We run a university robot-soccer team and need new players for the kid-size humanoid league. The product is a self-contained soccer humanoid with two legs, two arms and a head, which walks, finds the ball and kicks without help.

1. Build three robots a year.
2. Height at most 600 mm with the legs straight, in any head position (class limit). Target mass 3.5 kg.
3. Each foot must fit a rectangle of no more than 120 cm².
4. It must walk forwards, sideways and in turns, stand on one leg to kick, squat, and get up by itself from its front or back.
5. It falls from standing several times a match. Neither the camera nor the back of the robot may take the first blow, and it must play on.
6. The kicking end of the foot takes 50 N.
7. One person lifts it with one hand, with a jerk of twice its weight. What they hold may strike an obstacle with 700 N in a backward fall and must stay attached.
8. It runs on 14.8 V and plays a 10-minute half on its own supply. It must change over to a bench supply without restarting the computer.
9. A handler must be able to cut motor power from above while the computer keeps running.
10. It carries our PC/104-plus computer: 90.17 × 95.89 mm, four 3.2 mm holes, 5 V, 7 W. It also carries our USB webcam, about 70 mm long and 30 mm in diameter, with four M2.5 threads on 21 × 10 mm.
11. We repair at the pitch side with hand tools. Any actuator must come off without soldering or pressing.
12. Use is indoors and dry, on flat carpet with lint, at 15 to 35 °C.

The maker is a prototype workshop with machining, sheet metal, welding, printing, woodwork and electronics benches. It has outside suppliers for castings, mouldings, rubber, coatings, circuit boards and standard parts.

---

**What the match asks of the joints**

1. **Load cases.** I size for 4 kg (39 N), not the 3.5 kg target, because actuators and computer alone come to about 1.8 kg. The cases are:
   - one-leg stance with the knee bent 50°
   - full weight on the toe
   - pushing up from the floor
   - a lift of 2 × 39 = 78 N
   - 50 N on the toe
   - forward and backward falls, estimated at 6.8 J and 6.2 J

2. **Twenty joints.** Each leg has six, each arm three and the neck two. Six per leg let the foot stay flat while the body shifts, turns and squats.

**Choosing the actuators**

3. **Bus servos in the joints.** Motors in the trunk with belts would lighten the legs, but a belt would have to cross up to five joints. A geared servo with its own driver is one spare part with one plug.

4. **Two sizes.** The RX-28 gives 3.4 N m at stall and 1.1 N m lasting; the RX-64 gives 5.1 and 1.7. Using the large one everywhere would add 16 × 53 g = 0.85 kg. Needs against stall torque:
   - Knee, one leg: 34 N × 50 mm = 1.7 N m. RX-64, exactly at its lasting torque.
   - Ankle pitch, weight on the toe: 39 N × 105 mm = 4.1 N m. RX-64; the RX-28 would stall.
   - Ankle roll, weight on the foot's outer edge: 39 N × 35.5 mm = 1.4 N m. RX-28.
   - Hip roll, one leg: trunk 19.5 N × 34 mm + free leg 9.7 N × 68 mm = 1.3 N m. RX-28, above its lasting torque.
   - Hip pitch, trunk level on two legs: 19.5 N × about 130 mm / 2 = 1.3 N m. RX-28, for short spells.
   - Hip yaw, foot scrubbing on carpet: 0.6 × 39 N × about 45 mm = 1.1 N m. RX-28.
   - Shoulder pitch, pushing up: about 11 N per arm × 217 mm = 2.4 N m. RX-28.
   - Elbow: 11 N × 117 mm = 1.3 N m. RX-28.
   - Shoulder roll and neck carry only an arm or the head. RX-28.

**Staying under 600 mm**

5. **Crossing axes.** At hip and ankle the roll servo sits behind the pitch servo, so their axes cross. The straight robot is 264 mm to the hip axis, 277 mm more to the neck tilt axis and 53 mm to the camera's top with the head 20° up: 594 mm. Stacked servos would add at least one 35.5 mm case at each place, or take it out of the 115 mm thigh and shank.

6. **Computer lying flat.** The chest is 127 mm wide inside and has 69 mm between floor and deck. Upright, the 90 mm card would push the shoulders up. Flat, it leaves 15.6 mm at each side, enough for a 10 mm fan blowing along the heat sink. The power board stands 22 mm above the card.

7. **Batteries in the feet.** Moving 180 g from chest to feet lowers the centre of mass by about 16 mm, and the battery's cover becomes the kicking toe. The price is a heavier swing leg and supply looms across the leg joints.

**Carrying load past the servo shafts**

8. **Forks with idlers.** Every leg roll and pitch joint, the shoulder roll, the elbow and the neck tilt have a second disc on a 6 × 10 × 2.5 mm ball bearing opposite the output. A one-sided bracket would put the bending on the servo's shaft. Forks are 0.2 mm wider than the servo, and the idler floats to follow.

9. **Hip yaw.** This axis has no room for a fork. A 20 × 35 mm needle thrust bearing takes landings. A bronze spacer with a 26 mm collar hangs the swing leg on the bearing plate's lip. At hip stall the collar carries (3.4 − 0.4 N m held by the weight) / 26 mm, about 115 N. The servo shaft only turns the leg.

10. **Frame material.** The brackets are folded 5052-H32 sheet in 1.5, 2 and 2.5 mm. Printed nylon is far less stiff, and milling every bracket wastes hours at three sets a year. The hip fork's 29 × 2.5 mm web sees 3 × 3,400 / (29 × 2.5²) = 56 MPa shear at stall, about half of shear yield. Parts that need seats or two thicknesses are milled from 6061-T6.

11. **One width for the thigh.** The hip's small discs and the knee's large flanges both stand about 40 mm apart, so the thigh's cheeks run straight.

**Falling, lifting and kicking**

12. **Foam lands first.** A 34 mm deep EPP strip on the chest has two solid ends of 36 mm, with a window between them for the camera's view of the ball. Stopping 6.8 J in 9 mm means 760 N on average, and up to 1,000 N. The back has a 76 × 30 mm block, 78 mm deep: 2,280 mm² × 0.24 MPa = 550 N.

13. **Carrying handle.** A 12 mm bar in a foam sleeve lies between two cheeks, with 44 × 123 mm for the hand. The motor stop switch stands on the handle's ledge.

14. **Foot.** The 63 × 172 mm plate carries the ankle fork behind and the battery in front. Four 3 mm pegs back up the cover's two screws against the kick. One peg alone would see 50 N / 7 mm² = 7 MPa in shear.

**Power and leads**

15. Two 14.8 V, 0.9 Ah packs and the bench inlet meet at ideal diodes, so the highest source carries the load. The stop switch cuts only the servo rail.

16. Each servo has its own lead, tied on both sides of any joint it crosses. Leg looms pass edged openings in the chest floor and branch at splices.

**Making three a year**

- Brackets, chest, covers and handle: laser-cut, folded with an inside radius of one thickness, anodised. No tooling; screw holes stay clear of bends.
- Hip plate, yaw bearing plates and connectors: milled from two sides, with corner radii a cutter can reach.
- Yaw spacers and idler axles: turned.
- Foot plates: laser-cut, then tapped and countersunk.
- Wall doublers: laser-cut and anodised, with clinch nuts pressed in.
- Foot covers: nylon powder printing; the open underside lets the loose powder out.
- Foam: sawn or cut. Soles: cut rubber.
- Bought: servos, bearings, shims, screws, clinch nuts, plugs, fan, sensors, batteries.

**Assembly and service**

1. Address and centre the servos; press idler bearings into their discs.
2. Fit standoffs and fan to the chest. Build the yaw drives with their collar shims and screw them on through the hip plate.
3. Fit computer, power board, their leads and deck; the leg looms hang out through the floor.
4. Lower the shoulder and neck-pan servos in as one yoke. Screw a doubler inside each chest wall, its nose flush with the step for the front cover's ear. Close the covers and add handle and foam.
5. Shim the thrust bearings and fit the hip forks.
6. Build the legs on the bench, slide them into the forks and screw the rings.
7. Add arms and head, tie the leads, record joint zeros.

To change a servo, cut its lead tie, pull its plug and undo its screws. A complete leg also needs the front cover off, because its loom plugs in inside the chest.

**Check against the brief**

- Three a year: met; no piece needs a mould or die.
- Height: met, 594 mm at worst.
- Mass: missed. The sum of the pieces is about 3.97 kg, an estimate to be weighed. No single piece can give up the 0.47 kg, so I ask the team: may it play at about 4 kg, for which its joints are sized, plus what the thicker handle adds?
- Foot: met by the rigid foot, 108 cm²; with the battery's loom, which bows about 10 mm outside it, the rectangle is about 126 cm², which misses the 120. The loom must be led closer, to bow at most 6 mm (69 × 172 mm = 119 cm²), and its slack tried over the ankle's whole range.
- Walking, squatting, kicking, getting up: stall torques suffice; to be tested. A squat asks at most 39 N / 2 × 115 mm = 2.2 N m of each knee's 5.1. Hip roll must not hold one-leg stance for long. Nor must the bent knee, which has no lasting margin at 4 kg and will carry the thicker handle too. How long each may hold has to be worked out from its heating.
- Falls: to be tested. As drawn, the chest's foam lands at least 11 mm before the camera and should stop the robot in 9 mm; the back's lands 20 mm before the grip's sleeve and should stop it in 15 mm. At 500 N a side, the front cover's ears would press on 1.5 × 1.5 mm of a single chest wall: 222 MPa, so a local dent would be likely. A 1.5 mm doubler inside each wall makes it 3 mm thick behind the ear, which halves this to 111 MPa.
- Kick of 50 N: to be tested on the printed cover; one peg alone would see a bending stress of 50 N × 1.25 mm / 2.65 mm³ = 24 MPa, about half the strength of printed nylon 12 (some 48 MPa).
- Lift of 78 N: to be tested.
- Blow of 700 N on the grip: missed. The handle may yield round its screws, and a torn one drops the robot. On each side 350 N acts 74 mm above the top screw. It pulls with about 440 N at the two lower screws, 59 mm further down, and presses with about 790 N at the top one, 8 mm inside the stiff cheek. Over some 19 mm of sheet, even 2.5 mm could see 6 × 790 × 8 / (19 × 2.5²) = 319 MPa, against a yield of 193. The handle and the sheet under its screws must be thicker, sized for 700 N at the grip and proved by a push on it from behind; this adds mass. How thick, and how the 790 N passes into the chest's walls, has still to be worked out.
- Running time: 1.8 Ah / about 4.8 A = 22 min; to be tested.
- Bench changeover: to be tested.
- Motor cut-off: the switch is reached from above; to be tested with the power board.
- Computer and webcam: mounting met, with four M3 standoffs on the card's holes and four M2.5 screws on 21 × 10 mm; 5 V supply to be tested.
- Repair: met, but a hip yaw servo needs the chest emptied first, because screws into it lie under the computer. A shoulder roll servo needs the tape band round its arm cut and renewed, because it covers some of the screws.
- Carpet, lint and 35 °C: the servo cases keep their grease in, but nothing else is sealed; to be tested.

Also open:
- There are no brakes, so the robot folds up without power, also at the stop switch. The handler would have to hold the grip first; whether that suits the team is still to be asked.
- The controller must keep the hip forks apart; they meet when one leg alone turns out about 38°.
- With the foot held and hip yaw stalled, the shank reaches an estimated 173 of 193 MPa. The stress at its reliefs must be worked out more closely, and the sheet thickened or the yaw torque capped if it doesn't hold.

The model below still has the thin handle and the wide loom. Both must be put right before any robot is built from it.

design.py (build123d, millimetres) builds the pieces and their assembly, and ends with product, the parts list, where each made piece names the folder of its shop programs. Its other words: bodies: what moves as one, the first standing still; joins: how the copies of a body hold; joints: a tree, each at 0 in the pose drawn; cables: drawn only; order: each copy with the way it comes from, and how far; show: about six seconds of the product at work; yearly: how many are made in a year; spec: the ratings, loads, sizes and flows of such a product; drives: what moves each axis; tools: tool points with their payload; balances: it walks, flies, swims or balances. Part 1 of 3:

FILE: design.py
"""RO-PE VI, a kid-size soccer humanoid: twenty bus servos in folded and milled aluminium brackets."""

import math
from collections import defaultdict, namedtuple

from build123d import *


# ---------------------------------------------------------------- stock and holes
THIN, THICK, HEAVY = 1.5, 2, 2.5  # 5052 sheet; every inside bend radius is one thickness
CLEAR = {2: 2.2, 2.5: 2.7, 3: 3.3, 4: 4.3}
PITCH = {2: 0.4, 2.5: 0.45, 3: 0.5, 4: 0.7, 6: 0.75}
CLINCH_HOLE = 4.2
PILOT_HOLE = 6.2  # the centre screw's head locates a cheek on its disc
LEAD_IN = 0.5  # the chamfer of every pocket, fork, disc and spigot that another piece slides over
PLAY = 0.2  # every fork, clasp and pair of ears is this much wider than its servo, which bears on the output side

# ---------------------------------------------------------------- servos
# Dynamixel RX-28 and RX-64 mounting faces. The output disc is on +z and the tail points to -y.
Servo = namedtuple("Servo", "name width nose tail thick face flange core pad pad_end disc ring thread row holes tail_hole socket")
SMALL = Servo("RX28", width=35.6, nose=12, tail=38.6, thick=35.5, face=16, flange=4, core=24.4, pad=22, pad_end=31,
              disc=22, ring=16, thread=2, row=15, holes=(6, -11, -28), tail_hole=(8.5, -35.8), socket=-20)
LARGE = Servo("RX64", width=40.2, nose=13, tail=48.1, thick=41, face=20, flange=5, core=28.6, pad=26, pad_end=41,
              disc=28, ring=22, thread=2.5, row=17.3, holes=(4, -18, -40), tail_hole=(11, -45.3), socket=-27)
DISC_RISE, DISC_THICK = 4, 3.6  # a disc's face above the flange, and its thickness
PAD_ROOM = 0.5  # round the raised middle of a servo's face
SHAFT_D, SHAFT_DEPTH = 8, 7
CASE_SEAM, LABEL = (0.5, 0.3, 3), (15, 7, 0.3)  # the seam's width, depth and height above the middle; the recess of the label
IDLER_BORE, IDLER_D, IDLER_WIDTH, IDLER_GRIP = 6, 10, 2.5, 0.012  # bearing MR106 in an N7 seat
IDLER_RISE, IDLER_LIP = DISC_RISE + PLAY, (8.4, 1.3)  # the idler disc's face above the flange; the bore and thickness of its shoulder
AXLE_JOURNAL, AXLE_HEAD = (5.99, 3.2), (7.4, 0.6)  # the idler floats 0.4 in and 0.3 out on it, and so follows its cheek
AXLE_THREAD, AXLE_RELIEF, AXLE_KEY, AXLE_CHAMFER = 6, (2.3, 1.2), (2, 2, 0.4), 0.3  # M3, and a hexagon socket with its drill point
AXLE_DEPTH = 7  # of the idler's thread in the case
BOSS_D, BOSS_HIGH = 7, 0.4  # takes the axle's shoulder and stops the inner ring only
PLUG_LONG, PLUG_WIDE, PLUG_IN, PLUG_OUT = 12.4, 10, 2, 4  # four poles at 2.5 mm
PLUG_GRIP, PLUG_KEY = 0.04, (1, 5)  # the press in its socket, and the rib that keys it
CHEEK_END, CHEEK_CORNER = 9, 5  # a six-screw cheek ends just past its axis

# ---------------------------------------------------------------- skeleton
# Trunk sizes count from the middle of the hip axis.
HIP_X, THIGH, SHANK, ANKLE_HIGH = 34, 115, 115, 34
SHOULDER_X, SHOULDER_Z, UPPER_ARM, FOREARM = 92.5, 187, 100, 117
PAN_Z, NECK = 211, 46

# The ready stance
HIP_Y, HIP_HIGH, LEAN = -18, 241, 5
STANCE = {"right": (-40, -5, 0), "left": (40, 5, 3)}  # the ankle's x and y, and the toe-out
ARM_FORWARD, ARM_OUT, HEAD_TILT = 5, 2.5, 56
SIDES = {"right": -1, "left": 1}

# ---------------------------------------------------------------- legs
FORK_WIDE, FORK_RISE, FORK_FRONT = 29, 28, 29
ROLL_Y = 43  # the roll servo's middle behind the pitch axis
FORK_REAR = ROLL_Y + SMALL.face + DISC_RISE
FORK_HALF, FORK_MID = (FORK_FRONT + FORK_REAR) / 2, (FORK_REAR - FORK_FRONT) / 2
FOOT_SCREWS = [(x, y) for x in (-8, 8) for y in (-19, 51)]
FOOT_SLOT = (16, 56, 18)  # its middle, length and width
EAR, EAR_EDGE, EAR_END = 2, 2.8, 3.5  # a connector's ears: thickness, metal round a hole
REAR_WEB, FRONT_WEB = 4.5, 4
THIGH_RISE, THIGH_WEB, THIGH_END, THIGH_REAR = 26, (38, 127), 13, 20.5
OVAL_AT, OVAL = 54, (31, 15.5)
KNEE_WINDOW, KNEE_WINDOW_WIDE = (69, 99), 27
KNEE_PLATE, KNEE_PLATE_WIDE, KNEE_SCREWS = (100, 126), 32, [(-13, 103), (13, 103)]
SHANK_RISE, SHANK_WEB, SHANK_SLOT = 17.5, (24, 62), 10
SHANK_RELIEF = 6  # a round relief in each cheek at both ends of the web, where the leg's twist passes
SHANK_TIE_HOLES = (40, 52)
FOOT_WIDE, TOE, HEEL, FOOT_OUT = 63, 105, 67, 4
FOOT_THICK, SOLE, FOOT_CORNER = 3, 1, 3
SOLE_WINDOW = (-22, 22, -30, 56)  # the foot stands on its rim and toe
FOOT_WINDOWS = [(23.5, 16, 8, 88), (-23.5, 16, 8, 88), (0, 16, 28, 58)]  # the plate is closed under the battery
COVER_LONG, COVER_HIGH, COVER_WALL, TOE_WALL = 72, 18, 1.5, 2.5
COVER_MID, COVER_TOP = COVER_LONG / 2 - TOE, COVER_HIGH - FORK_RISE - THICK
PEG, PEG_HOLE, PEGS = (3, 2.5), 3.4, [(x, y) for x in (-26.5, 26.5) for y in (-30, 30)]  # from the cover's middle; they take the kick
COVER_SEAM, TOE_SEAM_X, TOP_SEAM_X, CROSS_SEAMS = (0.8, 0.4), -8, 22, (-17, 3)  # width and depth, and where the seams run
COVER_SCREWS, COVER_BOSS = [(x, -4) for x in (-27, 27)], 9  # countersunk from below, into brass inserts
COUNTERSINK, SOLE_HOLE, INSERT = 5.7, 6, (3.5, 6)  # ISO 10642 M2.5, its way through the sole, and its heat-set insert
BATTERY, BATTERY_PLAY, PAD = (44, 66, 14.2), 0.8, 3  # foam pads fill 2.3 above it and 2 in front, and give as it swells
ROOF_PAD, TOE_PAD = (40, 60), (40, 12)
BATTERY_Y = (COVER_LONG - BATTERY[1]) / 2 - COVER_WALL
SIDE_ROOM, LEAD_SLOT = 27.5, (7, 11)  # half the length of the rooms beside the battery; its plug passes the slot
PACK_FUSE, PACK_FUSE_Y, BALANCE_PLUG, BALANCE_PLUG_Y = (7, 10, 8), -22, (5.7, 15, 7.5), 16
BATTERY_PLUG, BATTERY_PLUG_AT = (20, 8, 5), (6, -51)
FOOT_TIE, FOOT_TIE_TURN = (25, 23.5), 45  # from the cover's middle: the battery's loom is tied to the roof before its plug
TIE, TIE_HEAD, LEAD_TIE, LEAD_TIE_HEAD = (2.5, 1), (3.5, 4.5, 4.5), (1.8, 0.8), (2.5, 3.2, 3.2)
LOOM_D, SHANK_LOOM_D, BUS_D = 5, 4, 3
TIE_SLOT = (1.6, 4)
SPLICE = (5, 11, 24)  # a joint in a leg's loom where leads branch off
THIGH_SLOT = (42, 40, 16)  # its middle, length and width
THIGH_SPLICE, THIGH_TIE, SHANK_TIE = 30, 39, 64.5  # this far below hip and knee; the ties go through the cheeks' slots
THIGH_TIE_Y, SHANK_TIE_Y = (THIGH_SLOT[2] + SPLICE[1]) / 2, -(SHANK_SLOT + SPLICE[1]) / 2
SHANK_SPLICE = (-8, SPLICE[0] / 2 - SHANK_RISE, -sum(SHANK_TIE_HOLES) / 2)  # lies across, behind the web
BENCH_PLUG, BENCH_PLUG_AT = (14, 10, 26), 29
BENCH_AT = (-LARGE.face - DISC_RISE - PLAY / 2 - HEAVY - BENCH_PLUG[0] / 2, (SHANK_SLOT + BENCH_PLUG[1]) / 2)

# ---------------------------------------------------------------- hip yaw
# The plate's lip lies between the needle bearing and the spacer's collar. The needles take the landing load; the collar takes the swing leg
# and, 26 mm across from the needles, the leg's tilting moment: 36 N on one leg, and 116 N or 2 MPa at the hip servos' 3.4 N m.
# The spacer runs in the lip's bore and takes the side force, so the servo's shaft only turns the leg.
# A shim on each side of the lip is picked or stacked from none to 0.4: first the collar's, to suit the height of its servo's disc, then the needles'.
THRUST_BORE, THRUST_D, THRUST_WASHER, THRUST_CAGE = 20, 35, 1, 2  # AXK 2035 and AS 2035
SHIM_BORE, SHIM = 25, 0.2  # DIN 988, as large as the race, picked so that the lip has no play
COLLAR_SHIM_D = 28  # DIN 988 on the spacer, picked for 0 to 0.05 of play, so that the plate's screws put no end load on the servo's shaft
THRUST_Z, THRUST_SEAT = FORK_RISE + HEAVY, (35.4, 1)  # the seat backs and centres the shim and the upper washer
THRUST_STACK = 2 * THRUST_WASHER + THRUST_CAGE + SHIM
YAW_LIP, COLLAR, COLLAR_ROOM = 1.3, (26, 1.2), COLLAR_SHIM_D + 0.5
SPACER_D, SPACER_LONG, SPACER_RIM = 19.92, THRUST_STACK + YAW_LIP + SHIM + COLLAR[1], (22.05, 1.5)  # the rim centres it on the servo's disc
YAW_PLATE_Z, YAW_Z = THRUST_Z + THRUST_STACK - THRUST_SEAT[1], THRUST_Z + SPACER_LONG + DISC_RISE + SMALL.face
YAW_PLATE, YAW_PLATE_WIDE, YAW_PLATE_FRONT, YAW_PLATE_REAR, YAW_PLATE_CORNER = YAW_Z - SMALL.face - YAW_PLATE_Z, 40, 20, 40, 4
YAW_POCKET, COUNTERBORE = 4.5, (5, 3.2)
YAW_SCREWS = [(s * SMALL.row, -y) for s in (-1, 1) for y in SMALL.holes[::2]]
YAW_PLATE_SCREWS = [(s * x, -y) for s in (-1, 1) for x, y in ((SMALL.row, SMALL.holes[1]), (SMALL.row, SMALL.holes[2]), SMALL.tail_hole)]

# ---------------------------------------------------------------- trunk
HIP_PLATE, HIP_PLATE_CORNER = (116, 96, 5), 4
HIP_SEAT, HIP_SEAT_PLAY = 2.2, 0.3  # each yaw servo sits in a pocket of the hip plate
HIP_PLATE_Z = YAW_Z + SMALL.face - HIP_SEAT
CHEST_WIDE, CHEST_DEEP, CHEST_TOP = 130, 100, 162
FLOOR_Z = HIP_PLATE_Z + HIP_PLATE[2] + THIN
WALL_X, COVER_Y = CHEST_WIDE / 2 - THIN, CHEST_DEEP / 2 - THIN
PITCH_X = WALL_X - SMALL.face  # the shoulder pitch servo's middle
SHOULDER_RISE, SHOULDER_WIDE = SHOULDER_X - PITCH_X - SMALL.face - DISC_RISE - THICK, 30
LIP, WALL_SCREW_Y, WALL_SCREW_Z = 16, 40.5, (90, 152)
# The deck ends behind the board's large plugs, whose looms arch freely in the open front of the chest
DECK_Z, DECK_FRONT, DECK_LIP, DECK_SCREWS = 148, -10, (-7, 30), [(0, 138.5), (22, 138.5)]
DECK_HOLES, DECK_EDGING = [(-44, 35), (0, 35), (44, 35)], 58  # grommets, and the length of the strip on its front edge
DECK_WINDOWS = [(s * 41, 8, 28, 24) for s in (-1, 1)]  # warm air leaves here
GROMMET_HOLE, GROMMETS = (26, 19, 5), [(-24, -33), (24, -33)]  # every plug, splice and USB socket passes
AIR_WINDOWS = [(s * HIP_X, 11, 23, 42) for s in (-1, 1)] + [(0, 29, 22, 24), (0, -9, 22, 24)]  # x, y, width, length
HIP_WINDOWS = AIR_WINDOWS + [(x, y, GROMMET_HOLE[0] + 3, GROMMET_HOLE[1] + 3) for x, y in GROMMETS]
WINDOW_CORNER = 3.5
# PC/104: the card and its holes from its corner, with the bus connector along the lower edge. It lies face up, turned so that this edge is at -x
PC104, PC104_HOLES = (90.17, 95.89), [(5.08, 5.08), (85.09, 5.08), (8.89, 90.81), (82.55, 90.81)]
CARD, BOARD_THICK = PC104[::-1], 1.6
CARD_HOLES = [(v - PC104[1] / 2, PC104[0] / 2 - u) for u, v in PC104_HOLES]
STANDOFF = 16  # clinched flush into the floor
CARD_Z = FLOOR_Z - THIN + STANDOFF
UPPER_STACK = 22  # leaves the air a way over the heat sink, and the card's leads their bend over its plugs
BOARD_Z = CARD_Z + BOARD_THICK + UPPER_STACK
# Upright 2 mm wafer sockets along the card's rear I/O edge: the plug and its x
CARD_PORTS = {"right stick": ("USB plug", -29), "serial": ("Serial plug", -16), "power": ("Power plug", -1), "camera": ("USB plug", 15), "left stick": ("USB plug", 29)}
CARD_POLES, CARD_PORT_Y = {"USB plug": 4, "Serial plug": 3, "Power plug": 6}, 40.5
WAFER_PITCH, WAFER, WAFER_WALL, WAFER_FLOOR, WAFER_MATED = 2, (4.5, 6), 0.5, 2, 8  # the socket's width and height
FAN, FAN_Z, FAN_HOLES = (40, 10), 104.5, 32  # on the left wall; it blows along the fins and out at the right
FAN_SCREWS = [(y * FAN_HOLES / 2, FAN_Z + z * FAN_HOLES / 2) for y in (-1, 1) for z in (-1, 1)]
WALL_VENTS = {0: 36, 7: 32, 14: 22}  # y and length
CHEST_SPLICE = (-27, 112)  # y and z on each wall
SLIDE_SWITCHES = (-14, 14)  # logic and servo power at the board's rear edge, with the start switch between them
Connector = namedtuple("Connector", "title long wide socket mated grams")  # socket, mated: its height without and with its plug
CONNECTORS = {
    "Supply connector": Connector("XT30 15 A", 10.2, 5.2, 10.7, 21, 2), "Leg connector": Connector("JST VH six-pole 10 A", 23.6, 8.5, 10.9, 16.5, 2.5),
    "Bus connector": Connector("Molex SPOX four-pole 3 A", 12.4, 4.9, 5.9, 10, 0.7), "Computer connector": Connector("Micro-Fit two-pole 5 A", 9.7, 4.4, 9.9, 17.6, 1),
    "Fan connector": Connector("KK 254 two-pole", 5.1, 5.8, 11, 16, 0.5), "Stop connector": Connector("JST EH two-pole", 7.5, 3.8, 6, 8, 0.2),
    "Gyro connector": Connector("JST EH three-pole", 10, 3.8, 6, 8, 0.3), "Accelerometer connector": Connector("JST EH five-pole", 15, 3.8, 6, 8, 0.5),
    "Sounder connector": Connector("JST PH two-pole", 5.9, 4.5, 6, 8, 0.2), "Serial connector": Connector("JST PH three-pole", 7.9, 4.5, 6, 8, 0.3),
}
HEAVY_PINS = {"Supply connector": (2, 5, 1.8), "Leg connector": (6, 3.96, 1.7)}  # poles, pitch and hole
BANK_X, ARM_BANK, NECK_BANK = 40.5, {"shoulder pitch": -3.6, "shoulder roll": 2.5, "elbow": 8.6}, {"neck pan": 14.7, "neck tilt": 20.8}  # a socket for each servo
PORTS = {  # on the power board: the connector, its x and y, and its turn
    "left battery": ("Supply connector", -32, -41, 0), "right battery": ("Supply connector", -17, -41, 0), "bench": ("Supply connector", -2, -41, 0),
    "left leg": ("Leg connector", -42, -20, 90), "right leg": ("Leg connector", 42, -20, 90),
    **{f"{side} {joint}": ("Bus connector", s * BANK_X, y, 90 - 90 * s) for side, s in SIDES.items() for joint, y in ARM_BANK.items()},
    **{joint: ("Bus connector", BANK_X, y, 0) for joint, y in NECK_BANK.items()},
    "computer power": ("Computer connector", -42, 17.5, 90), "computer serial": ("Serial connector", -42, 28.5, 90), "sounder": ("Sounder connector", -33.5, 17.5, 90),
    "gyro": ("Gyro connector", 41, 28, 0), "accelerometer": ("Accelerometer connector", -29, 40, 0), "stop": ("Stop connector", 30, 40, 0), "fan": ("Fan connector", 29.5, 24.5, 0),
}
# The chest's bumper is EPP foam of 120 g/l, which gives way at 0.75 to 0.95 MPa and springs back. Its two solid ends stop a forward fall
# of 6.8 J in 9 mm, at up to 1000 N. It meets the floor 16 mm or more before the camera at every tilt, and 11 mm with the head turned too.
BUMPER, BUMPER_DEEP, BUMPER_TIP = (122, 17), 34, (154, 167)  # width and height at its root, its depth, and the z of its face
BUMPER_WINDOW = (-25, 25, -27, -5, 4)  # the camera looks down through it at a ball before the toes
BRIM, BRIM_WIDE, BRIM_EAR = 16, 118, 11  # the front cover's top flange backs the bumper, and its ears bear on a step in each wall
WALL_DOUBLER, DOUBLER_SCREWS = (BRIM - CHEST_DEEP / 2, -22, 142, CHEST_TOP), [(-28, 148), (-28, 156)]  # y and z; it doubles the wall behind that step
NAME_PLATE, NAME_PLATE_Z = (85, 39, 0.5), 125.5
SOUNDER, SOUNDER_AT, SOUNDER_HOLES, VENT_AT, VENT = (20, 5), (-53, 111), 14, (-49.5, 134), (14, 19)
GYRO, GYRO_AT, GYRO_HOLES, GYRO_SCREWS = (29, 18.4), (-10, 53), 20, (-30, 10)
ACCEL_Y, ACCEL_HOLES = 6, [(-18.5, 0), (18.5, 0)]
HANDLE_X, HANDLE_Z, HANDLE_LEDGE = (39, 63), (82, 201, 222, 248), 18
HANDLE_FLANGE = 11  # stiffens each upright, and widens to a cheek for the grip
HANDLE_SCREWS = [(x, z) for x in (-54, 54) for z in (90, 102, 155)]
GRIP_AT, GRIP_D, GRIP_SLEEVE, GRIP_THREAD = (110.5, 229), 12, (30, 120), 12  # y and z; the hand has 44 x 123 behind the bar
CHEEK_RIM = 7  # round the grip's screw: the sleeve stands 8 proud of it
CHEEK_WINDOW = (176, 230, 98)  # its foot, its top and the y of its tip
# The back's bumper is EPP foam of 45 g/l, which gives way at 0.2 to 0.26 MPa. It lands flat, and stops a backward fall of 6.2 J in 15 mm,
# at up to 550 N. The grip's sleeve would land only after 20 mm, and the handle's cheeks after 25.
BACK_BUMPER, NOTCH_PLAY = (76, 30, 78), 0.2  # the rear cover comes down behind it, and bears on the floor's edge after this play
BACK_BUMPER_Z = FLOOR_Z - THIN + BACK_BUMPER[1] / 2
STOP_AT, STOP_LUGS = (31, 40), 4.7
STICK_Z, STICK_THICK, TIE_Z = 204, 10, {"right": 207, "left": 218}
USB_PLUG = (12, 4.5, 12)  # USB type A

# ---------------------------------------------------------------- arms and head
BRACKET_WIDE, BRACKET_END = 36, 24
ARM_TIE_HOLE = (14.7, 40.5)
ARM_COVER, ARM_COVER_WIDE, ARM_COVER_HOLE = (17, 40, 108), 31, (81, 10)
WRAP, WRAP_THICK, SHOULDER_BUMPER = (16.5, 32.5), 0.5, (12, 25, 34, 11.5, 20)  # top, tip, bottom, height, depth
FOREARM_RISE, FOREARM_WEB, FOREARM_TIP = 13, 23, 5
CAMERA_RISE, CAMERA_WIDE = 21.5, 26
CAMERA_TIE_HOLE = (-9.7, 11)
CAMERA_SCREWS, CAMERA_THREAD = [(x, y) for x in (-9, 12) for y in (-5, 5)], 7
CAMERA_Z, CAMERA_SEAM, LENS_X, LENS_TURN = 38.5, -11, 3, 60
CAMERA_BODY = [(-11, 15), (10, 13.2), (30, 10.8), (39, 8.8), (43.5, 4.6), (44.5, 0)]  # along it, radius
CAMERA_CAP = [(-11, 15), (-18, 14.4), (-22.5, 10), (-24.5, 0)]
CAMERA_NOSE = CAMERA_BODY[2]  # where the seam of its nose runs

X, Y, Z = Vector(1, 0, 0), Vector(0, 1, 0), Vector(0, 0, 1)
BASE = (Align.CENTER, Align.CENTER, Align.MIN)
TOP = (Align.CENTER, Align.CENTER, Align.MAX)


# ================================================================ patterns and sketches
def ring(servo, count=8):
    """The screws of a disc: all eight, the six toward +y, or every other one."""
    turns = {8: range(8), 6: range(-1, 5), 4: range(0, 8, 2)}[count]
    return [(servo.ring / 2 * math.cos(a), servo.ring / 2 * math.sin(a)) for a in (math.radians(22.5 + 45 * k) for k in turns)]


def flange_holes(servo, rows=(), tail=False):
    """Pairs of a flange's holes, by their row from the nose, and the pair at the tail."""
    pairs = [(servo.row, servo.holes[k]) for k in rows] + [servo.tail_hole] * tail
    return [(s * x, y) for x, y in pairs for s in (-1, 1)]


def span(x0, x1, y0, y1, corner=0, mode=Mode.ADD):
    """A rectangle between four edges, in the sketch at hand."""
    with Locations(((x0 + x1) / 2, (y0 + y1) / 2)):
        if corner:
            RectangleRounded(abs(x1 - x0), abs(y1 - y0), corner, mode=mode)
        else:
            Rectangle(abs(x1 - x0), abs(y1 - y0), mode=mode)


def holes(points, d):
    with Locations(*points):
        Circle(d / 2, mode=Mode.SUBTRACT)


def windows(rows, mode=Mode.SUBTRACT):
    for x, y, wide, long in rows:
        with Locations((x, y)):
            RectangleRounded(wide, long, WINDOW_CORNER, mode=mode)


def disc_holes(servo, count=8, at=(0, 0)):
    holes([(at[0] + x, at[1] + y) for x, y in ring(servo, count)], CLEAR[servo.thread])
    holes([at], PILOT_HOLE)


def corners(sketch, *points):
    return [sketch.vertices().sort_by_distance((*p, 0))[0] for p in points]


def rims(part, end):
    """The edges of the openings in a piece's lowest (0) or highest (-1) face."""
    return [edge for wire in part.faces().sort_by(Axis.Z)[end].inner_wires() for edge in wire.edges()]


def bend(corner, one, other, t):
    """The section of a square bend. Its inside faces meet at corner, and its flanges run off along one and other."""
    with BuildSketch(Plane(Vector(corner) + (one + other) * t, x_dir=-one, z_dir=one.cross(other))) as section:
        Circle(2 * t)
        Circle(t, mode=Mode.SUBTRACT)
        Rectangle(2 * t, 2 * t, align=Align.MIN, mode=Mode.INTERSECT)
    return section.sketch


def cheek(half, wide, top, tie_holes=()):
    """A fork's cheek with six ring screws."""
    with BuildSketch(Plane.YZ.offset(half)) as side:
        span(-wide / 2, wide / 2, -CHEEK_END, top)
        chamfer(side.vertices().group_by(Axis.Y)[0], min(CHEEK_CORNER, wide / 2 - CHEEK_END))
        disc_holes(SMALL, 6)
        if tie_holes:
            holes(tie_holes, CLEAR[2])
    return side.sketch


def disc_face(servo):
    return servo.face + DISC_RISE


def fork_half(servo):
    """Half the inside width of a fork over a servo's two discs."""
    return disc_face(servo) + PLAY / 2


def clasp_half(servo):
    """Half the inside width of a bracket over a servo's two flanges."""
    return servo.face + PLAY / 2


def notch(servo):
    """Half the width and the length of the room that a bracket leaves for a servo's raised middle."""
    return servo.pad / 2 + PAD_ROOM, servo.pad_end + PAD_ROOM


# ================================================================ folded pieces
# A fork has its joint's axis along x and its web toward +z.
def roll_fork(t, web):
    with BuildPart() as fork:
        extrude(cheek(FORK_HALF, FORK_WIDE, FORK_RISE - t), t, dir=X)
        extrude(bend((FORK_HALF, 0, FORK_RISE), -X, -Z, t), FORK_WIDE / 2, both=True)
        mirror(about=Plane.YZ)
        with BuildSketch(Plane.XY.offset(FORK_RISE)):
            add(web)
        extrude(amount=t)
    return fork.part


def make_hip_fork():
    """Its web spans freely and takes the roll servo's torque. The thrust bearing sits on the round seat."""
    with BuildSketch() as web:
        Rectangle(2 * (FORK_HALF - HEAVY), FORK_WIDE)
        with Locations((-FORK_MID, 0)):
            Circle(THRUST_D / 2)
        disc_holes(SMALL, at=(-FORK_MID, 0))
    return roll_fork(HEAVY, web.sketch)


def make_ankle_fork():
    """Its web lies on the foot plate."""
    with BuildSketch() as web:
        Rectangle(2 * (FORK_HALF - THICK), FORK_WIDE)
        holes([(y - FORK_MID, x) for x, y in FOOT_SCREWS], CLEAR[2.5])
        with Locations((FOOT_SLOT[0] - FORK_MID, 0)):
            SlotOverall(*FOOT_SLOT[1:], mode=Mode.SUBTRACT)
    return roll_fork(THICK, web.sketch)


def make_thigh():
    """Runs along +y from the hip's discs and clasps the knee servo. The web is its front."""
    half, edge = fork_half(SMALL), THIGH_RISE - THICK
    (top, bottom), (slot, slot_long) = THIGH_WEB, notch(LARGE)
    screws = [(THIGH + y, x) for x, y in flange_holes(LARGE, (1, 2), tail=True)]
    heel, shoulder, mouth = THIGH + LARGE.holes[1] + 4, THIGH - LARGE.tail, LARGE.disc / 2 + PAD_ROOM
    with BuildPart() as thigh:
        with BuildSketch(Plane.YZ.offset(half)) as side:
            Polygon((0, -THIGH_END), (shoulder, -THIGH_REAR), (heel, -THIGH_REAR), (heel, mouth), (bottom, mouth), (bottom, edge), (top, edge), (0, THIGH_END), align=None)
            Circle(THIGH_END)
            span(THIGH - slot_long, THIGH, -slot, slot, 1, Mode.SUBTRACT)
            fillet(corners(side, (heel, -THIGH_REAR), (bottom, mouth)), 2)
            disc_holes(SMALL, 8)
            holes(screws, CLEAR[2.5])
            with Locations((THIGH_SLOT[0], 0)):
                SlotOverall(*THIGH_SLOT[1:], mode=Mode.SUBTRACT)
        extrude(amount=THICK)
        extrude(bend((half, (top + bottom) / 2, THIGH_RISE), -X, -Z, THICK), (bottom - top) / 2, both=True)
        mirror(about=Plane.YZ)
        with BuildSketch(Plane.XY.offset(THIGH_RISE)):
            span(THICK - half, half - THICK, top, bottom)
            with Locations((0, OVAL_AT)):
                SlotOverall(*OVAL, mode=Mode.SUBTRACT)
            span(-KNEE_WINDOW_WIDE / 2, KNEE_WINDOW_WIDE / 2, *KNEE_WINDOW, 3, Mode.SUBTRACT)
            holes(KNEE_SCREWS, CLEAR[2])
        extrude(amount=THICK)
    return thigh.part


def make_shank():
    """Runs along +y from the knee's discs to the ankle's."""
    half, edge, (top, bottom) = fork_half(LARGE), SHANK_RISE - HEAVY, SHANK_WEB
    with BuildPart() as shank:
        with BuildSketch(Plane.YZ.offset(half)):
            with Locations((SHANK / 2, 0)):
                SlotCenterToCenter(SHANK, 2 * edge)
                SlotOverall(SHANK - 2 * top, SHANK_SLOT, mode=Mode.SUBTRACT)
            holes([(top - SHANK_RELIEF / 2, edge), (bottom + SHANK_RELIEF / 2, edge)], SHANK_RELIEF)
            for y in (0, SHANK):
                disc_holes(LARGE, at=(y, 0))
        extrude(amount=HEAVY)
        extrude(bend((half, (top + bottom) / 2, SHANK_RISE), -X, -Z, HEAVY), (bottom - top) / 2, both=True)
        mirror(about=Plane.YZ)
        with BuildSketch(Plane.XY.offset(SHANK_RISE)):
            span(HEAVY - half, half - HEAVY, top, bottom)
            holes([(0, y) for y in SHANK_TIE_HOLES], 4)
        extrude(amount=HEAVY)
    return shank.part


def make_shoulder_fork():
    half = fork_half(SMALL)
    with BuildPart() as fork:
        extrude(cheek(half, SHOULDER_WIDE, SHOULDER_RISE - THICK), THICK, dir=X)
        extrude(bend((half, 0, SHOULDER_RISE), -X, -Z, THICK), SHOULDER_WIDE / 2, both=True)
        mirror(about=Plane.YZ)
        with BuildSketch(Plane.XY.offset(SHOULDER_RISE)):
            Rectangle(2 * (half - THICK), SHOULDER_WIDE)
            disc_holes(SMALL)
        extrude(amount=THICK)
    return fork.part


def make_camera_fork():
    half = fork_half(SMALL)
    with BuildPart() as fork:
        extrude(cheek(half, CAMERA_WIDE, CAMERA_RISE - THICK, [CAMERA_TIE_HOLE]), THICK, dir=X)
        extrude(bend((half, 0, CAMERA_RISE), -X, -Z, THICK), CAMERA_WIDE / 2, both=True)
        mirror(about=Plane.YZ)
        with BuildSketch(Plane.XY.offset(CAMERA_RISE)):
            Rectangle(2 * (half - THICK), CAMERA_WIDE)
            holes(CAMERA_SCREWS, CLEAR[2.5])
        extrude(amount=THICK)
    return fork.part


def tail_bracket(reach, tie_holes=()):
    """A U on a small servo's tail, with a disc's holes in its web. reach: from the servo's axis to the web's outside."""
    half, rise, (slot, slot_long) = clasp_half(SMALL), reach - THICK, notch(SMALL)
    with BuildPart() as bracket:
        with BuildSketch(Plane.YZ.offset(half)) as side:
            span(-BRACKET_WIDE / 2, BRACKET_WIDE / 2, BRACKET_END, rise - THICK)
            fillet(side.vertices().group_by(Axis.Y)[0], 2)
            span(-slot, slot, 0, slot_long, 1, Mode.SUBTRACT)
            holes([(x, -y) for x, y in flange_holes(SMALL, (2,), tail=True)], CLEAR[2.5])
            if tie_holes:
                holes(tie_holes, CLEAR[2])
        extrude(amount=THICK)
        extrude(bend((half, 0, rise), -X, -Z, THICK), BRACKET_WIDE / 2, both=True)
        mirror(about=Plane.YZ)
        with BuildSketch(Plane.XY.offset(rise)):
            Rectangle(2 * (half - THICK), BRACKET_WIDE)
            disc_holes(SMALL)
        extrude(amount=THICK)
    return bracket.part


def make_arm_bracket():
    return tail_bracket(UPPER_ARM / 2, [(s * ARM_TIE_HOLE[0], ARM_TIE_HOLE[1]) for s in (-1, 1)])


def make_neck_bracket():
    return tail_bracket(NECK)


def make_forearm():
    """A channel that opens forward, along +y from the elbow's discs."""
    half, edge = fork_half(SMALL), FOREARM_RISE - THIN
    with BuildPart() as forearm:
        with BuildSketch(Plane.YZ.offset(half)) as side:
            Polygon((0, -edge), (FOREARM, -FOREARM_TIP), (FOREARM, edge), (0, edge), align=None)
            fillet(corners(side, (FOREARM, -FOREARM_TIP)), 3)
            Circle(edge)
            disc_holes(SMALL, 8)
        extrude(amount=THIN)
        extrude(bend((half, (FOREARM_WEB + FOREARM) / 2, FOREARM_RISE), -X, -Z, THIN), (FOREARM - FOREARM_WEB) / 2, both=True)
        mirror(about=Plane.YZ)
        with BuildSketch(Plane.XY.offset(FOREARM_RISE)):
            span(THIN - half, half - THIN, FOREARM_WEB, FOREARM)
        extrude(amount=THIN)
    return forearm.part


def make_chest_frame():
    """Floor and side walls. Each wall rises in two horns that carry a shoulder servo."""
    (slot, slot_long), horn = notch(SMALL), SHOULDER_Z + SMALL.holes[1] + 4
    with BuildPart() as frame:
        with BuildSketch(Plane.YZ.offset(WALL_X)) as side:
            span(-CHEST_DEEP / 2, CHEST_DEEP / 2, FLOOR_Z + THIN, CHEST_TOP)
            span(-BRACKET_WIDE / 2, BRACKET_WIDE / 2, CHEST_TOP, horn)
            fillet(side.vertices().filter_by_position(Axis.Y, CHEST_TOP, horn), 2)
            span(-slot, slot, SHOULDER_Z - slot_long, SHOULDER_Z, 1, Mode.SUBTRACT)
            span(-CHEST_DEEP / 2, BRIM - CHEST_DEEP / 2, CHEST_TOP - THIN - NOTCH_PLAY, CHEST_TOP, mode=Mode.SUBTRACT)
            holes([(x, SHOULDER_Z + y) for x, y in flange_holes(SMALL, (1,), tail=True)], CLEAR[2.5])
            holes([(s * WALL_SCREW_Y, z) for s in (-1, 1) for z in WALL_SCREW_Z] + DECK_SCREWS + FAN_SCREWS + DOUBLER_SCREWS, CLEAR[3])
            for y, long in WALL_VENTS.items():
                with Locations(*{(y, FAN_Z), (-y, FAN_Z)}):
                    SlotOverall(long, 5, rotation=90, mode=Mode.SUBTRACT)
            with Locations(CHEST_SPLICE), GridLocations(SPLICE[1] + TIE_SLOT[0], 0, 2, 1):
                Rectangle(*TIE_SLOT, mode=Mode.SUBTRACT)
        extrude(amount=THIN)
        extrude(bend((WALL_X, 0, FLOOR_Z), -X, Z, THIN), CHEST_DEEP / 2, both=True)
        mirror(about=Plane.YZ)
        with BuildSketch(Plane.XY.offset(FLOOR_Z - THIN)):
            Rectangle(2 * (WALL_X - THIN), CHEST_DEEP)
            span(2 * THIN - WALL_X - NOTCH_PLAY, WALL_X - 2 * THIN + NOTCH_PLAY, COVER_Y - NOTCH_PLAY, CHEST_DEEP, mode=Mode.SUBTRACT)
            holes([(s * HIP_X + x, y) for s in (-1, 1) for x, y in YAW_SCREWS], CLEAR[2.5])
            holes(CARD_HOLES, CLINCH_HOLE)
            with Locations(*GROMMETS):
                RectangleRounded(*GROMMET_HOLE, mode=Mode.SUBTRACT)
            windows(AIR_WINDOWS)
        extrude(amount=THIN)
    return frame.part


def chest_cover(way, bottom, top, openings):
    """A cover on the side way (1: the back), whose lips lie inside the walls."""
    half, foot = WALL_X - THIN, FLOOR_Z + THIN + 0.5
    with BuildPart() as cover:
        with BuildSketch(Plane.YZ.offset(half)) as side:
            span(way * (COVER_Y - THIN), way * (CHEST_DEEP / 2 - LIP), foot, top)
            fillet(side.vertices().group_by(Axis.X)[0 if way > 0 else -1], 2)
            holes([(way * WALL_SCREW_Y, z) for z in WALL_SCREW_Z], CLINCH_HOLE)
        extrude(amount=THIN)
        extrude(bend((half, way * COVER_Y, (foot + top) / 2), -X, Y * -way, THIN), (top - foot) / 2, both=True)
        mirror(about=Plane.YZ)
        with BuildSketch(Plane.XZ.offset(-way * COVER_Y)):
            span(THIN - half, half - THIN, bottom, top)
            add(openings, mode=Mode.SUBTRACT)
        extrude(amount=THIN, dir=Y * way)
    return cover.part


def make_front_cover():
    with BuildSketch() as openings:
        with Locations(VENT_AT):
            RectangleRounded(*VENT, 1.5)
        with Locations(SOUNDER_AT):  # for the sounder's lead
            Circle(2.5)
    with BuildPart() as cover:
        add(chest_cover(-1, FLOOR_Z + 0.2, CHEST_TOP - 2 * THIN, openings.sketch))
        extrude(bend((0, -COVER_Y, CHEST_TOP - THIN), Y, -Z, THIN), BRIM_WIDE / 2, both=True)
        with BuildSketch(Plane.XY.offset(CHEST_TOP - THIN)) as brim:
            edge = BRIM - CHEST_DEEP / 2
            span(-BRIM_WIDE / 2, BRIM_WIDE / 2, THIN - COVER_Y, edge)
            span(-CHEST_WIDE / 2, CHEST_WIDE / 2, edge - BRIM_EAR, edge)
            fillet(brim.vertices().filter_by_position(Axis.Y, edge - BRIM_EAR - 0.1, edge - BRIM_EAR + 0.1), 1.5)
        extrude(amount=THIN)
    return cover.part


def make_rear_cover():
    with BuildSketch() as openings:
        with Locations(*HANDLE_SCREWS):
            Circle(CLINCH_HOLE / 2)
        span(SLIDE_SWITCHES[0] - 10, SLIDE_SWITCHES[1] + 10, BOARD_Z - 1, BOARD_Z + 12, 6)
        with Locations((0, DECK_Z - 5)), GridLocations(9, 0, 8, 1):
            SlotOverall(24, 5, rotation=90)
    return chest_cover(1, FLOOR_Z - THIN, CHEST_TOP, openings.sketch)


def make_deck():
    """The chest's lid, under the shoulder servos."""
    half, under, (first, last) = WALL_X - THIN, DECK_Z - THIN, DECK_LIP
    with BuildPart() as deck:
        with BuildSketch(Plane.YZ.offset(half)) as side:
            span(first, last, DECK_Z - LIP, under - THIN)
            fillet(side.vertices().group_by(Axis.Y)[0], 2)
            holes(DECK_SCREWS, CLINCH_HOLE)
        extrude(amount=THIN)
        extrude(bend((half, (first + last) / 2, under), -X, -Z, THIN), (last - first) / 2, both=True)
        mirror(about=Plane.YZ)
        with BuildSketch(Plane.XY.offset(under)):
            span(THIN - half, half - THIN, DECK_FRONT, COVER_Y - 0.3, 2)
            with Locations((0, ACCEL_Y)):
                holes(ACCEL_HOLES, CLINCH_HOLE)
            with Locations(*DECK_HOLES):
                RectangleRounded(*GROMMET_HOLE, mode=Mode.SUBTRACT)
            windows(DECK_WINDOWS)
        extrude(amount=THIN)
    return deck.part


def make_left_shoulder_mount():
    """An angle from the shoulder servo's inner flange to the pan servo's lower one."""
    inside, under = PITCH_X - SMALL.face - THIN, PAN_Z - SMALL.face - THIN
    slot, _ = notch(SMALL)
    with BuildPart() as mount:
        with BuildSketch(Plane.YZ.offset(inside)) as side:
            span(-BRACKET_WIDE / 2, BRACKET_WIDE / 2, SHOULDER_Z + SMALL.holes[2] - 4, under - THIN)
            fillet(side.vertices().group_by(Axis.Y)[0], 2)
            span(-slot, slot, DECK_Z, SHOULDER_Z - SMALL.disc / 2, 1, Mode.SUBTRACT)
            holes([(x, SHOULDER_Z + y) for x, y in flange_holes(SMALL, (1, 2))], CLEAR[2.5])
        extrude(amount=THIN)
        extrude(bend((inside, 0, under), -X, -Z, THIN), BRACKET_WIDE / 2, both=True)
        with BuildSketch(Plane.XY.offset(under)) as top:
            span(slot, inside - THIN, -BRACKET_WIDE / 2, 4 - SMALL.holes[2])
            fillet(top.vertices().group_by(Axis.X)[0], 2)
            holes([(SMALL.row, -y) for y in SMALL.holes], CLEAR[2.5])
        extrude(amount=THIN)
    return mount.part


def make_right_shoulder_mount():
    with BuildPart() as mount:
        add(make_left_shoulder_mount())
        mirror(about=Plane.YZ, mode=Mode.REPLACE)
    return mount.part


def make_handle():
    """Stands on the rear cover. Its uprights carry the USB sticks, its ledge the stop switch and its two cheeks the grip."""
    (inner, outer), (foot, sill, bar, top), back = HANDLE_X, HANDLE_Z, CHEST_DEEP / 2
    ledge, rim, (low, high, tip) = inner - 1, back + HANDLE_FLANGE, CHEEK_WINDOW
    with BuildPart() as handle:
        with BuildSketch(Plane.YZ.offset(outer - THIN)) as flange:
            (y, z), r = GRIP_AT, CHEEK_RIM
            Polygon((back + 2 * THIN, foot), (rim, foot), (y + r, z - r / 2), (y + r, z + r), (rim, top - 2 * THIN), (back + 2 * THIN, top - 2 * THIN), align=None)
            fillet(corners(flange, (rim, foot), (y + r, z - r / 2), (y + r, z + r)), r - 1)
            Polygon((rim, low), (tip, z - GRIP_D / 2), (tip, high), (rim, high), align=None, mode=Mode.SUBTRACT)
            fillet(corners(flange, (rim, low), (tip, z - GRIP_D / 2), (tip, high), (rim, high)), 3)
            holes([GRIP_AT], CLEAR[4])
        extrude(amount=THIN)
        extrude(bend((outer - THIN, back + THIN, (foot + top) / 2 - THIN), -X, Y, THIN), (top - foot) / 2 - THIN, both=True)
        mirror(about=Plane.YZ)
        with BuildSketch(Plane.XZ.offset(-back)) as plate:
            span(2 * THIN - outer, outer - 2 * THIN, foot, top - 2 * THIN)
            span(-inner, inner, sill, bar, 3, Mode.SUBTRACT)
            span(-inner, inner, foot - 10, CHEST_TOP, 3, Mode.SUBTRACT)
            holes(HANDLE_SCREWS, CLEAR[3])
        extrude(amount=THIN, dir=Y)
        extrude(bend((0, back, top - THIN), -Y, -Z, THIN), ledge, both=True)
        with BuildSketch(Plane.XY.offset(top - THIN)) as lip:
            span(-ledge, ledge, back + THIN - HANDLE_LEDGE, back - THIN)
            fillet(lip.vertices().group_by(Axis.Y)[0], 3)
            holes([STOP_AT], 6.2)
        extrude(amount=THIN)
    return handle.part


def make_gyro_bracket():
    """Hangs from the hip plate and holds the gyro with its axis sideways."""
    (size, thick), (y, z), under = GYRO, GYRO_AT, HIP_PLATE_Z - THIN
    with BuildPart() as bracket:
        with BuildSketch(Plane.YZ.offset(-thick / 2 - THIN)) as side:
            span(y - size / 2, y + size / 2, z - size / 2, under - THIN)
            fillet(side.vertices().group_by(Axis.Y)[0], 2)
            holes([(y + s * GYRO_HOLES / 2, z) for s in (-1, 1)], CLEAR[2.5])
        extrude(amount=THIN)
        extrude(bend((-thick / 2, y, under), X, -Z, THIN), size / 2, both=True)
        with BuildSketch(Plane.XY.offset(under)):
            span(THIN - thick / 2, 6, GYRO_SCREWS[0] - 5, GYRO_SCREWS[1] + 5, 2)
            holes([(0, at) for at in GYRO_SCREWS], CLEAR[3])
        extrude(amount=THIN)
    return bracket.part


# ================================================================ flat pieces
def make_wall_doubler():
    """Lies inside a chest wall. Only its nose meets the front cover's ear; the rest keeps clear of the cover's lip."""
    front, rear, bottom, top = WALL_DOUBLER
    with BuildPart() as doubler:
        with BuildSketch(Plane.YZ) as side:
            span(front + 0.5, rear, bottom, top)
            fillet(side.vertices().group_by(Axis.X)[-1], 2)
            span(front, front + 2, top - 2 * THIN + 0.5, top)
            holes(DOUBLER_SCREWS, CLINCH_HOLE)
        extrude(amount=THIN / 2, both=True)
    return doubler.part


def make_arm_cover():
    top, waist, bottom = ARM_COVER
    with BuildPart() as cover:
        with BuildSketch():
            span(-BRACKET_WIDE / 2, BRACKET_WIDE / 2, -waist, -top, 2)
            span(-ARM_COVER_WIDE / 2, ARM_COVER_WIDE / 2, -bottom, -top, 2)
            holes(flange_holes(SMALL, (2,), tail=True), CLEAR[2.5])
            holes([(0, -ARM_COVER_HOLE[0])], ARM_COVER_HOLE[1])
        extrude(amount=THIN)
    return cover.part


def make_knee_plate():
    """Takes the scuffs of kneeling. It lies on the thigh's web, and has the thigh's y."""
    with BuildPart() as plate:
        with BuildSketch():
            span(-KNEE_PLATE_WIDE / 2, KNEE_PLATE_WIDE / 2, *KNEE_PLATE, 2)
            holes(KNEE_SCREWS, CLEAR[2])
        extrude(amount=THIN)
    return plate.part


def foot_outline():
    with BuildSketch() as outline:
        span(-FOOT_WIDE / 2, FOOT_WIDE / 2, -TOE, HEEL, FOOT_CORNER)
    return outline.sketch


FOOT_TAPS = [(x + s * FOOT_OUT, y) for s in (-1, 1) for x, y in FOOT_SCREWS]
FOOT_COUNTERSINKS = [(x, COVER_MID + y) for x, y in COVER_SCREWS]


def make_foot_plate():
    """It serves either foot, and is tapped for the ankle fork on both sides of its middle."""
    with BuildPart() as plate:
        with BuildSketch():
            add(foot_outline())
            windows(FOOT_WINDOWS)
            holes(FOOT_TAPS, 2.5)
            with Locations((0, COVER_MID)):
                holes(PEGS, PEG_HOLE)
        extrude(amount=FOOT_THICK)
        with Locations(Rot(0, 180, 0)), Locations(*FOOT_COUNTERSINKS):
            CounterSinkHole(CLEAR[2.5] / 2, COUNTERSINK / 2, counter_sink_angle=90)
    return plate.part


def make_sole():
    with BuildPart() as sole:
        with BuildSketch():
            add(foot_outline())
            span(*SOLE_WINDOW, 4, Mode.SUBTRACT)
            holes(FOOT_COUNTERSINKS, SOLE_HOLE)
        extrude(amount=SOLE)
    return sole.part


BUMPER_SECTION = [(0, -BUMPER[1]), (0, 0), (-BUMPER_DEEP, BUMPER_TIP[1] - CHEST_TOP), (-BUMPER_DEEP, BUMPER_TIP[0] - CHEST_TOP)]


def make_chest_bumper():
    """A bevelled strip along x. Its origin is the chest's top front edge."""
    with BuildPart() as bumper:
        with BuildSketch(Plane.YZ):
            Polygon(*BUMPER_SECTION, align=None)
        extrude(amount=BUMPER[0] / 2, both=True)
        with BuildSketch():
            span(*BUMPER_WINDOW)
        extrude(amount=BUMPER[1], both=True, mode=Mode.SUBTRACT)
    return bumper.part


def make_back_bumper():
    with BuildPart() as bumper:
        with BuildSketch():
            Rectangle(*BACK_BUMPER[:2])
        extrude(amount=BACK_BUMPER[2])
    return bumper.part


def foam_pad(size):
    with BuildPart() as pad:
        with BuildSketch():
            RectangleRounded(*size, 1)
        extrude(amount=PAD)
    return pad.part


def make_roof_pad():
    return foam_pad(ROOF_PAD)


def make_toe_pad():
    return foam_pad(TOE_PAD)


def make_name_plate():
    with BuildPart() as plate:
        with BuildSketch():
            RectangleRounded(*NAME_PLATE[:2], 1)
        extrude(amount=NAME_PLATE[2])
    return plate.part


def make_shoulder_bumper():
    top, tip, bottom, high, deep = SHOULDER_BUMPER
    with BuildPart() as bumper:
        with BuildSketch() as wedge:
            Polygon((0, -bottom), (3, -bottom), (high + 0.5, -tip), (2, -top), (0, -top), align=None)
            fillet(corners(wedge, (high, -tip)), 2)
        extrude(amount=deep)
    return bumper.part


def bare_card():
    with BuildPart() as board:
        with BuildSketch():
            Rectangle(*CARD)
            holes(CARD_HOLES, 3.2)
        extrude(amount=BOARD_THICK)
    return board.part


def make_power_board():
    """Power management and data board, PC/104 outline, with the holes of its heavy pins."""
    with BuildPart() as board:
        add(bare_card())
        for piece, x, y, turn in PORTS.values():
            if piece in HEAVY_PINS:
                poles, pitch, d = HEAVY_PINS[piece]
                with Locations(Pos(x, y, BOARD_THICK) * Rot(0, 0, turn)), GridLocations(pitch, 0, poles, 1):
                    Hole(d / 2)
    return board.part


# ================================================================ milled, turned and printed pieces
HIP_PLATE_HOLES = [(s * HIP_X + x, y) for s in (-1, 1) for x, y in YAW_SCREWS]
HIP_PLATE_TAPS = [(0, y) for y in GYRO_SCREWS]
HIP_SEATS = [(s * HIP_X, (SMALL.tail - SMALL.nose) / 2, SMALL.width + 2 * HIP_SEAT_PLAY, SMALL.tail + SMALL.nose + 2 * HIP_SEAT_PLAY) for s in (-1, 1)]


def make_hip_plate():
    with BuildPart() as plate:
        with BuildSketch():
            RectangleRounded(*HIP_PLATE[:2], HIP_PLATE_CORNER)
            windows(HIP_WINDOWS)
        extrude(amount=HIP_PLATE[2])
        with BuildSketch():
            windows(HIP_SEATS, Mode.ADD)
        extrude(amount=HIP_SEAT, mode=Mode.SUBTRACT)
        chamfer(rims(plate, 0), LEAD_IN)
        with Locations(*HIP_PLATE_HOLES):
            Hole(CLEAR[2.5] / 2)
        with Locations(*HIP_PLATE_TAPS):
            Hole(3 / 2)
    return plate.part


PAD_CORNER = 2.5  # of the room milled for a servo's raised middle
PAD_WINDOW = (SMALL.disc / 2, SMALL.pad_end + 2 * PAD_ROOM)


def make_yaw_bearing_plate():
    """The thrust bearing runs in the seat under its lip and the spacer's collar above it; the yaw servo sits on top."""
    slot, _ = notch(SMALL)
    with BuildPart() as plate:
        with BuildSketch():
            span(-YAW_PLATE_WIDE / 2, YAW_PLATE_WIDE / 2, -YAW_PLATE_FRONT, YAW_PLATE_REAR, YAW_PLATE_CORNER)
            Circle(THRUST_BORE / 2, mode=Mode.SUBTRACT)
        extrude(amount=YAW_PLATE)
        Cylinder(THRUST_SEAT[0] / 2, THRUST_SEAT[1], align=BASE, mode=Mode.SUBTRACT)
        with BuildSketch(Plane.XY.offset(YAW_PLATE)):
            span(-slot, slot, -PAD_CORNER, PAD_WINDOW[1], PAD_CORNER)
        extrude(amount=-YAW_POCKET, mode=Mode.SUBTRACT)
        with Locations((0, 0, THRUST_SEAT[1] + YAW_LIP)):
            Cylinder(COLLAR_ROOM / 2, YAW_PLATE, align=BASE, mode=Mode.SUBTRACT)
        chamfer(rims(plate, 0) + rims(plate, -1), LEAD_IN)
        with Locations(*YAW_PLATE_SCREWS):
            Hole(CLEAR[2.5] / 2)
            Cylinder(COUNTERBORE[0] / 2, COUNTERBORE[1], align=BASE, mode=Mode.SUBTRACT)
    return plate.part


def ear_sizes(pitch, rows):
    """How far a connector's ears run along the pitch servo, and how near its middle they end."""
    ys = [pitch.holes[k] for k in rows]
    return min(ys) - EAR_END, max(ys) + EAR_END, pitch.row - EAR_EDGE


def rear_web(pitch):
    """Half the rear connector's width, and its two ends."""
    return clasp_half(pitch) + EAR, min(-SMALL.tail - 1, ear_sizes(pitch, (1, 2))[0]), SMALL.holes[0] + EAR_END


REAR_BACK = ROLL_Y - SMALL.face
FRONT_BACK = FORK_FRONT - IDLER_RISE - BOSS_HIGH


def ears(pitch, rows, root):
    """The side view of a connector's ears. z counts from the pitch axis, and the web lies beyond root."""
    low, high, tip = ear_sizes(pitch, rows)
    with BuildSketch(Plane.YZ.offset(clasp_half(pitch))) as ear:
        span(low, high, tip, root)
        holes([(pitch.holes[k], pitch.row) for k in rows], CLEAR[2.5])
    return ear.sketch

def rear_connector(pitch):
    """Holds the roll servo square behind the pitch servo."""
    (half, low, high), (slot, _), root = rear_web(pitch), notch(SMALL), REAR_BACK - REAR_WEB
    with BuildPart() as connector:
        extrude(ears(pitch, (1, 2), root), EAR, dir=X)
        chamfer(connector.edges().group_by(Axis.Z)[0].sort_by(Axis.X)[0], LEAD_IN)
        mirror(about=Plane.YZ)
        with BuildSketch(Plane.XY.offset(root)):
            span(-half, half, low, high)
            span(-slot, slot, -PAD_WINDOW[1], SMALL.holes[0] - 1, PAD_CORNER, Mode.SUBTRACT)
        extrude(amount=REAR_WEB)
        chamfer(rims(connector, -1), LEAD_IN)
        with Locations(*[(x, y, REAR_BACK) for x, y in flange_holes(SMALL, (0,), tail=True)]):
            Hole(CLEAR[2.5] / 2, REAR_WEB)
    return connector.part


def front_connector(pitch):
    """Carries the roll joint's idler axle in front of the pitch servo."""
    low, high, _ = ear_sizes(pitch, (0, 1))
    root = FRONT_BACK - FRONT_WEB
    with BuildPart() as connector:
        extrude(ears(pitch, (0, 1), root), EAR, dir=X)
        chamfer(connector.edges().group_by(Axis.Z)[0].sort_by(Axis.X)[0], LEAD_IN)
        mirror(about=Plane.YZ)
        with BuildSketch(Plane.XY.offset(root)):
            span(-clasp_half(pitch) - EAR, clasp_half(pitch) + EAR, low, high)
        extrude(amount=FRONT_WEB)
        with Locations((0, 0, FRONT_BACK)):
            Cylinder(BOSS_D / 2, BOSS_HIGH, align=BASE)
        with Locations((0, 0, FRONT_BACK + BOSS_HIGH)):
            Hole(3 / 2)
    return connector.part


def make_hip_rear_connector():
    return rear_connector(SMALL)


def make_ankle_rear_connector():
    return rear_connector(LARGE)


def make_hip_front_connector():
    return front_connector(SMALL)


def make_ankle_front_connector():
    return front_connector(LARGE)


def make_yaw_spacer():
    """Passes the yaw torque through the thrust bearing, and hangs by its greased collar on a shim on the bearing plate's lip."""
    (collar, thick), (bore, rim) = COLLAR, SPACER_RIM
    with BuildPart() as spacer:
        Cylinder(SPACER_D / 2, SPACER_LONG, align=BASE)
        chamfer(spacer.edges().group_by(Axis.Z)[0], LEAD_IN)
        with Locations((0, 0, SPACER_LONG - thick)):
            Cylinder(collar / 2, thick + rim, align=BASE)
        with Locations((0, 0, SPACER_LONG)):
            Cylinder(bore / 2, rim, align=BASE, mode=Mode.SUBTRACT)
        chamfer(rims(spacer, -1), LEAD_IN)
        Hole(PILOT_HOLE / 2)
        with Locations(*ring(SMALL)):
            Hole(CLEAR[2] / 2)
    return spacer.part


AXLE_TOP = AXLE_JOURNAL[1] + AXLE_HEAD[1]


def make_idler_axle():
    """A shoulder screw that keeps an idler on its servo or connector. Its head lies below the disc's face, so the fork slides over it."""
    (journal, long), (neck, relief), (key, deep, tip), c = AXLE_JOURNAL, AXLE_RELIEF, AXLE_KEY, AXLE_CHAMFER
    with BuildPart() as axle:
        with BuildSketch(Plane.XZ):
            Polygon((0, -AXLE_THREAD), (3 / 2 - c, -AXLE_THREAD), (3 / 2, c - AXLE_THREAD), (3 / 2, -relief), (neck / 2, -relief), (neck / 2, 0),
                    (journal / 2 - c, 0), (journal / 2, c), (journal / 2, long), (AXLE_HEAD[0] / 2, long), (AXLE_HEAD[0] / 2, AXLE_TOP),
                    (key / 2, AXLE_TOP), (key / 2, AXLE_TOP - deep), (0, AXLE_TOP - deep - tip), align=None)
        revolve(axis=Axis.Z)
        with BuildSketch(Plane.XY.offset(AXLE_TOP)):
            RegularPolygon(key / 2, 6, major_radius=False)
        extrude(amount=-deep, mode=Mode.SUBTRACT)
    return axle.part


GRIP_LONG = 2 * (HANDLE_X[1] - THIN)


def make_grip_bar():
    """Lies between the handle's cheeks, which spring to its length."""
    with BuildPart() as bar:
        Cylinder(GRIP_D / 2, GRIP_LONG)
        with Locations((0, 0, GRIP_LONG / 2)):
            Hole(4 / 2, GRIP_THREAD)
        mirror(about=Plane.XY, mode=Mode.INTERSECT)
    return bar.part


def foot_tie(s):
    """The tie's place on that side of a foot cover. The loom runs along its y."""
    return Pos(s * FOOT_TIE[0], FOOT_TIE[1]) * Rot(0, 0, -s * FOOT_TIE_TURN)


def make_foot_cover():
    """The raised front of the foot: a kicking toe with the battery inside. Four pegs place it and two screws hold it down."""
    bay, roof, inside = BATTERY[0] / 2 + BATTERY_PLAY, COVER_HIGH - COVER_WALL, FOOT_WIDE / 2 - COVER_WALL
    (seam, deep), front = COVER_SEAM, -COVER_LONG / 2
    with BuildPart() as cover:
        with BuildSketch():
            RectangleRounded(FOOT_WIDE, COVER_LONG, FOOT_CORNER)
        extrude(amount=COVER_HIGH)
        fillet(cover.edges().group_by(Axis.Z)[-1], 1.2)
        with BuildSketch():  # battery bay, and a room at each side for its fuse and its balance plug
            span(-bay, bay, front + TOE_WALL, -front - COVER_WALL)
            RectangleRounded(2 * inside, 2 * SIDE_ROOM, 1)
            for x, y in COVER_SCREWS:
                span(math.copysign(bay, x), math.copysign(FOOT_WIDE, x), y - COVER_BOSS / 2, y + COVER_BOSS / 2, 1, Mode.SUBTRACT)
        extrude(amount=roof, mode=Mode.SUBTRACT)
        chamfer(rims(cover, 0), LEAD_IN)
        with BuildSketch(Plane.XY.offset(roof)):  # the pack's leads come out on top, and the loom's tie goes round a bridge
            with Locations(*[(s * (inside - LEAD_SLOT[0] / 2), PACK_FUSE_Y) for s in (-1, 1)]):
                RectangleRounded(*LEAD_SLOT, 1)
            with Locations(*[foot_tie(s) for s in (-1, 1)]), GridLocations(LOOM_D + TIE_SLOT[0], 0, 2, 1):
                Rectangle(*TIE_SLOT)
        extrude(amount=COVER_WALL, mode=Mode.SUBTRACT)
        with BuildSketch(Plane.XY.offset(COVER_HIGH)):  # seams
            span(TOE_SEAM_X - seam / 2, TOE_SEAM_X + seam / 2, front, CROSS_SEAMS[0])
            with GridLocations(2 * TOP_SEAM_X, 0, 2, 1):
                span(-seam / 2, seam / 2, CROSS_SEAMS[0] - seam / 2, FOOT_TIE[1] - LOOM_D)
            with Locations(*[(0, y) for y in CROSS_SEAMS]):
                Rectangle(2 * TOP_SEAM_X, seam)
        extrude(amount=-deep, mode=Mode.SUBTRACT)
        with Locations((TOE_SEAM_X, front, 0)):
            Box(seam, 2 * deep, COVER_HIGH, align=BASE, mode=Mode.SUBTRACT)
        with Locations(*COVER_SCREWS):
            Cylinder(INSERT[0] / 2, INSERT[1] + 1, align=BASE, mode=Mode.SUBTRACT)
        with Locations(*PEGS):
            Cylinder(PEG[0] / 2, PEG[1], align=TOP)
        chamfer(cover.edges().group_by(Axis.Z)[0], LEAD_IN)
    return cover.part


# ================================================================ bought units
def socket_at(servo, side, out=0):
    """The middle of a servo's bus socket, on its side (+-x)."""
    return side * (servo.core / 2 + out), servo.socket, -PLUG_WIDE / 2
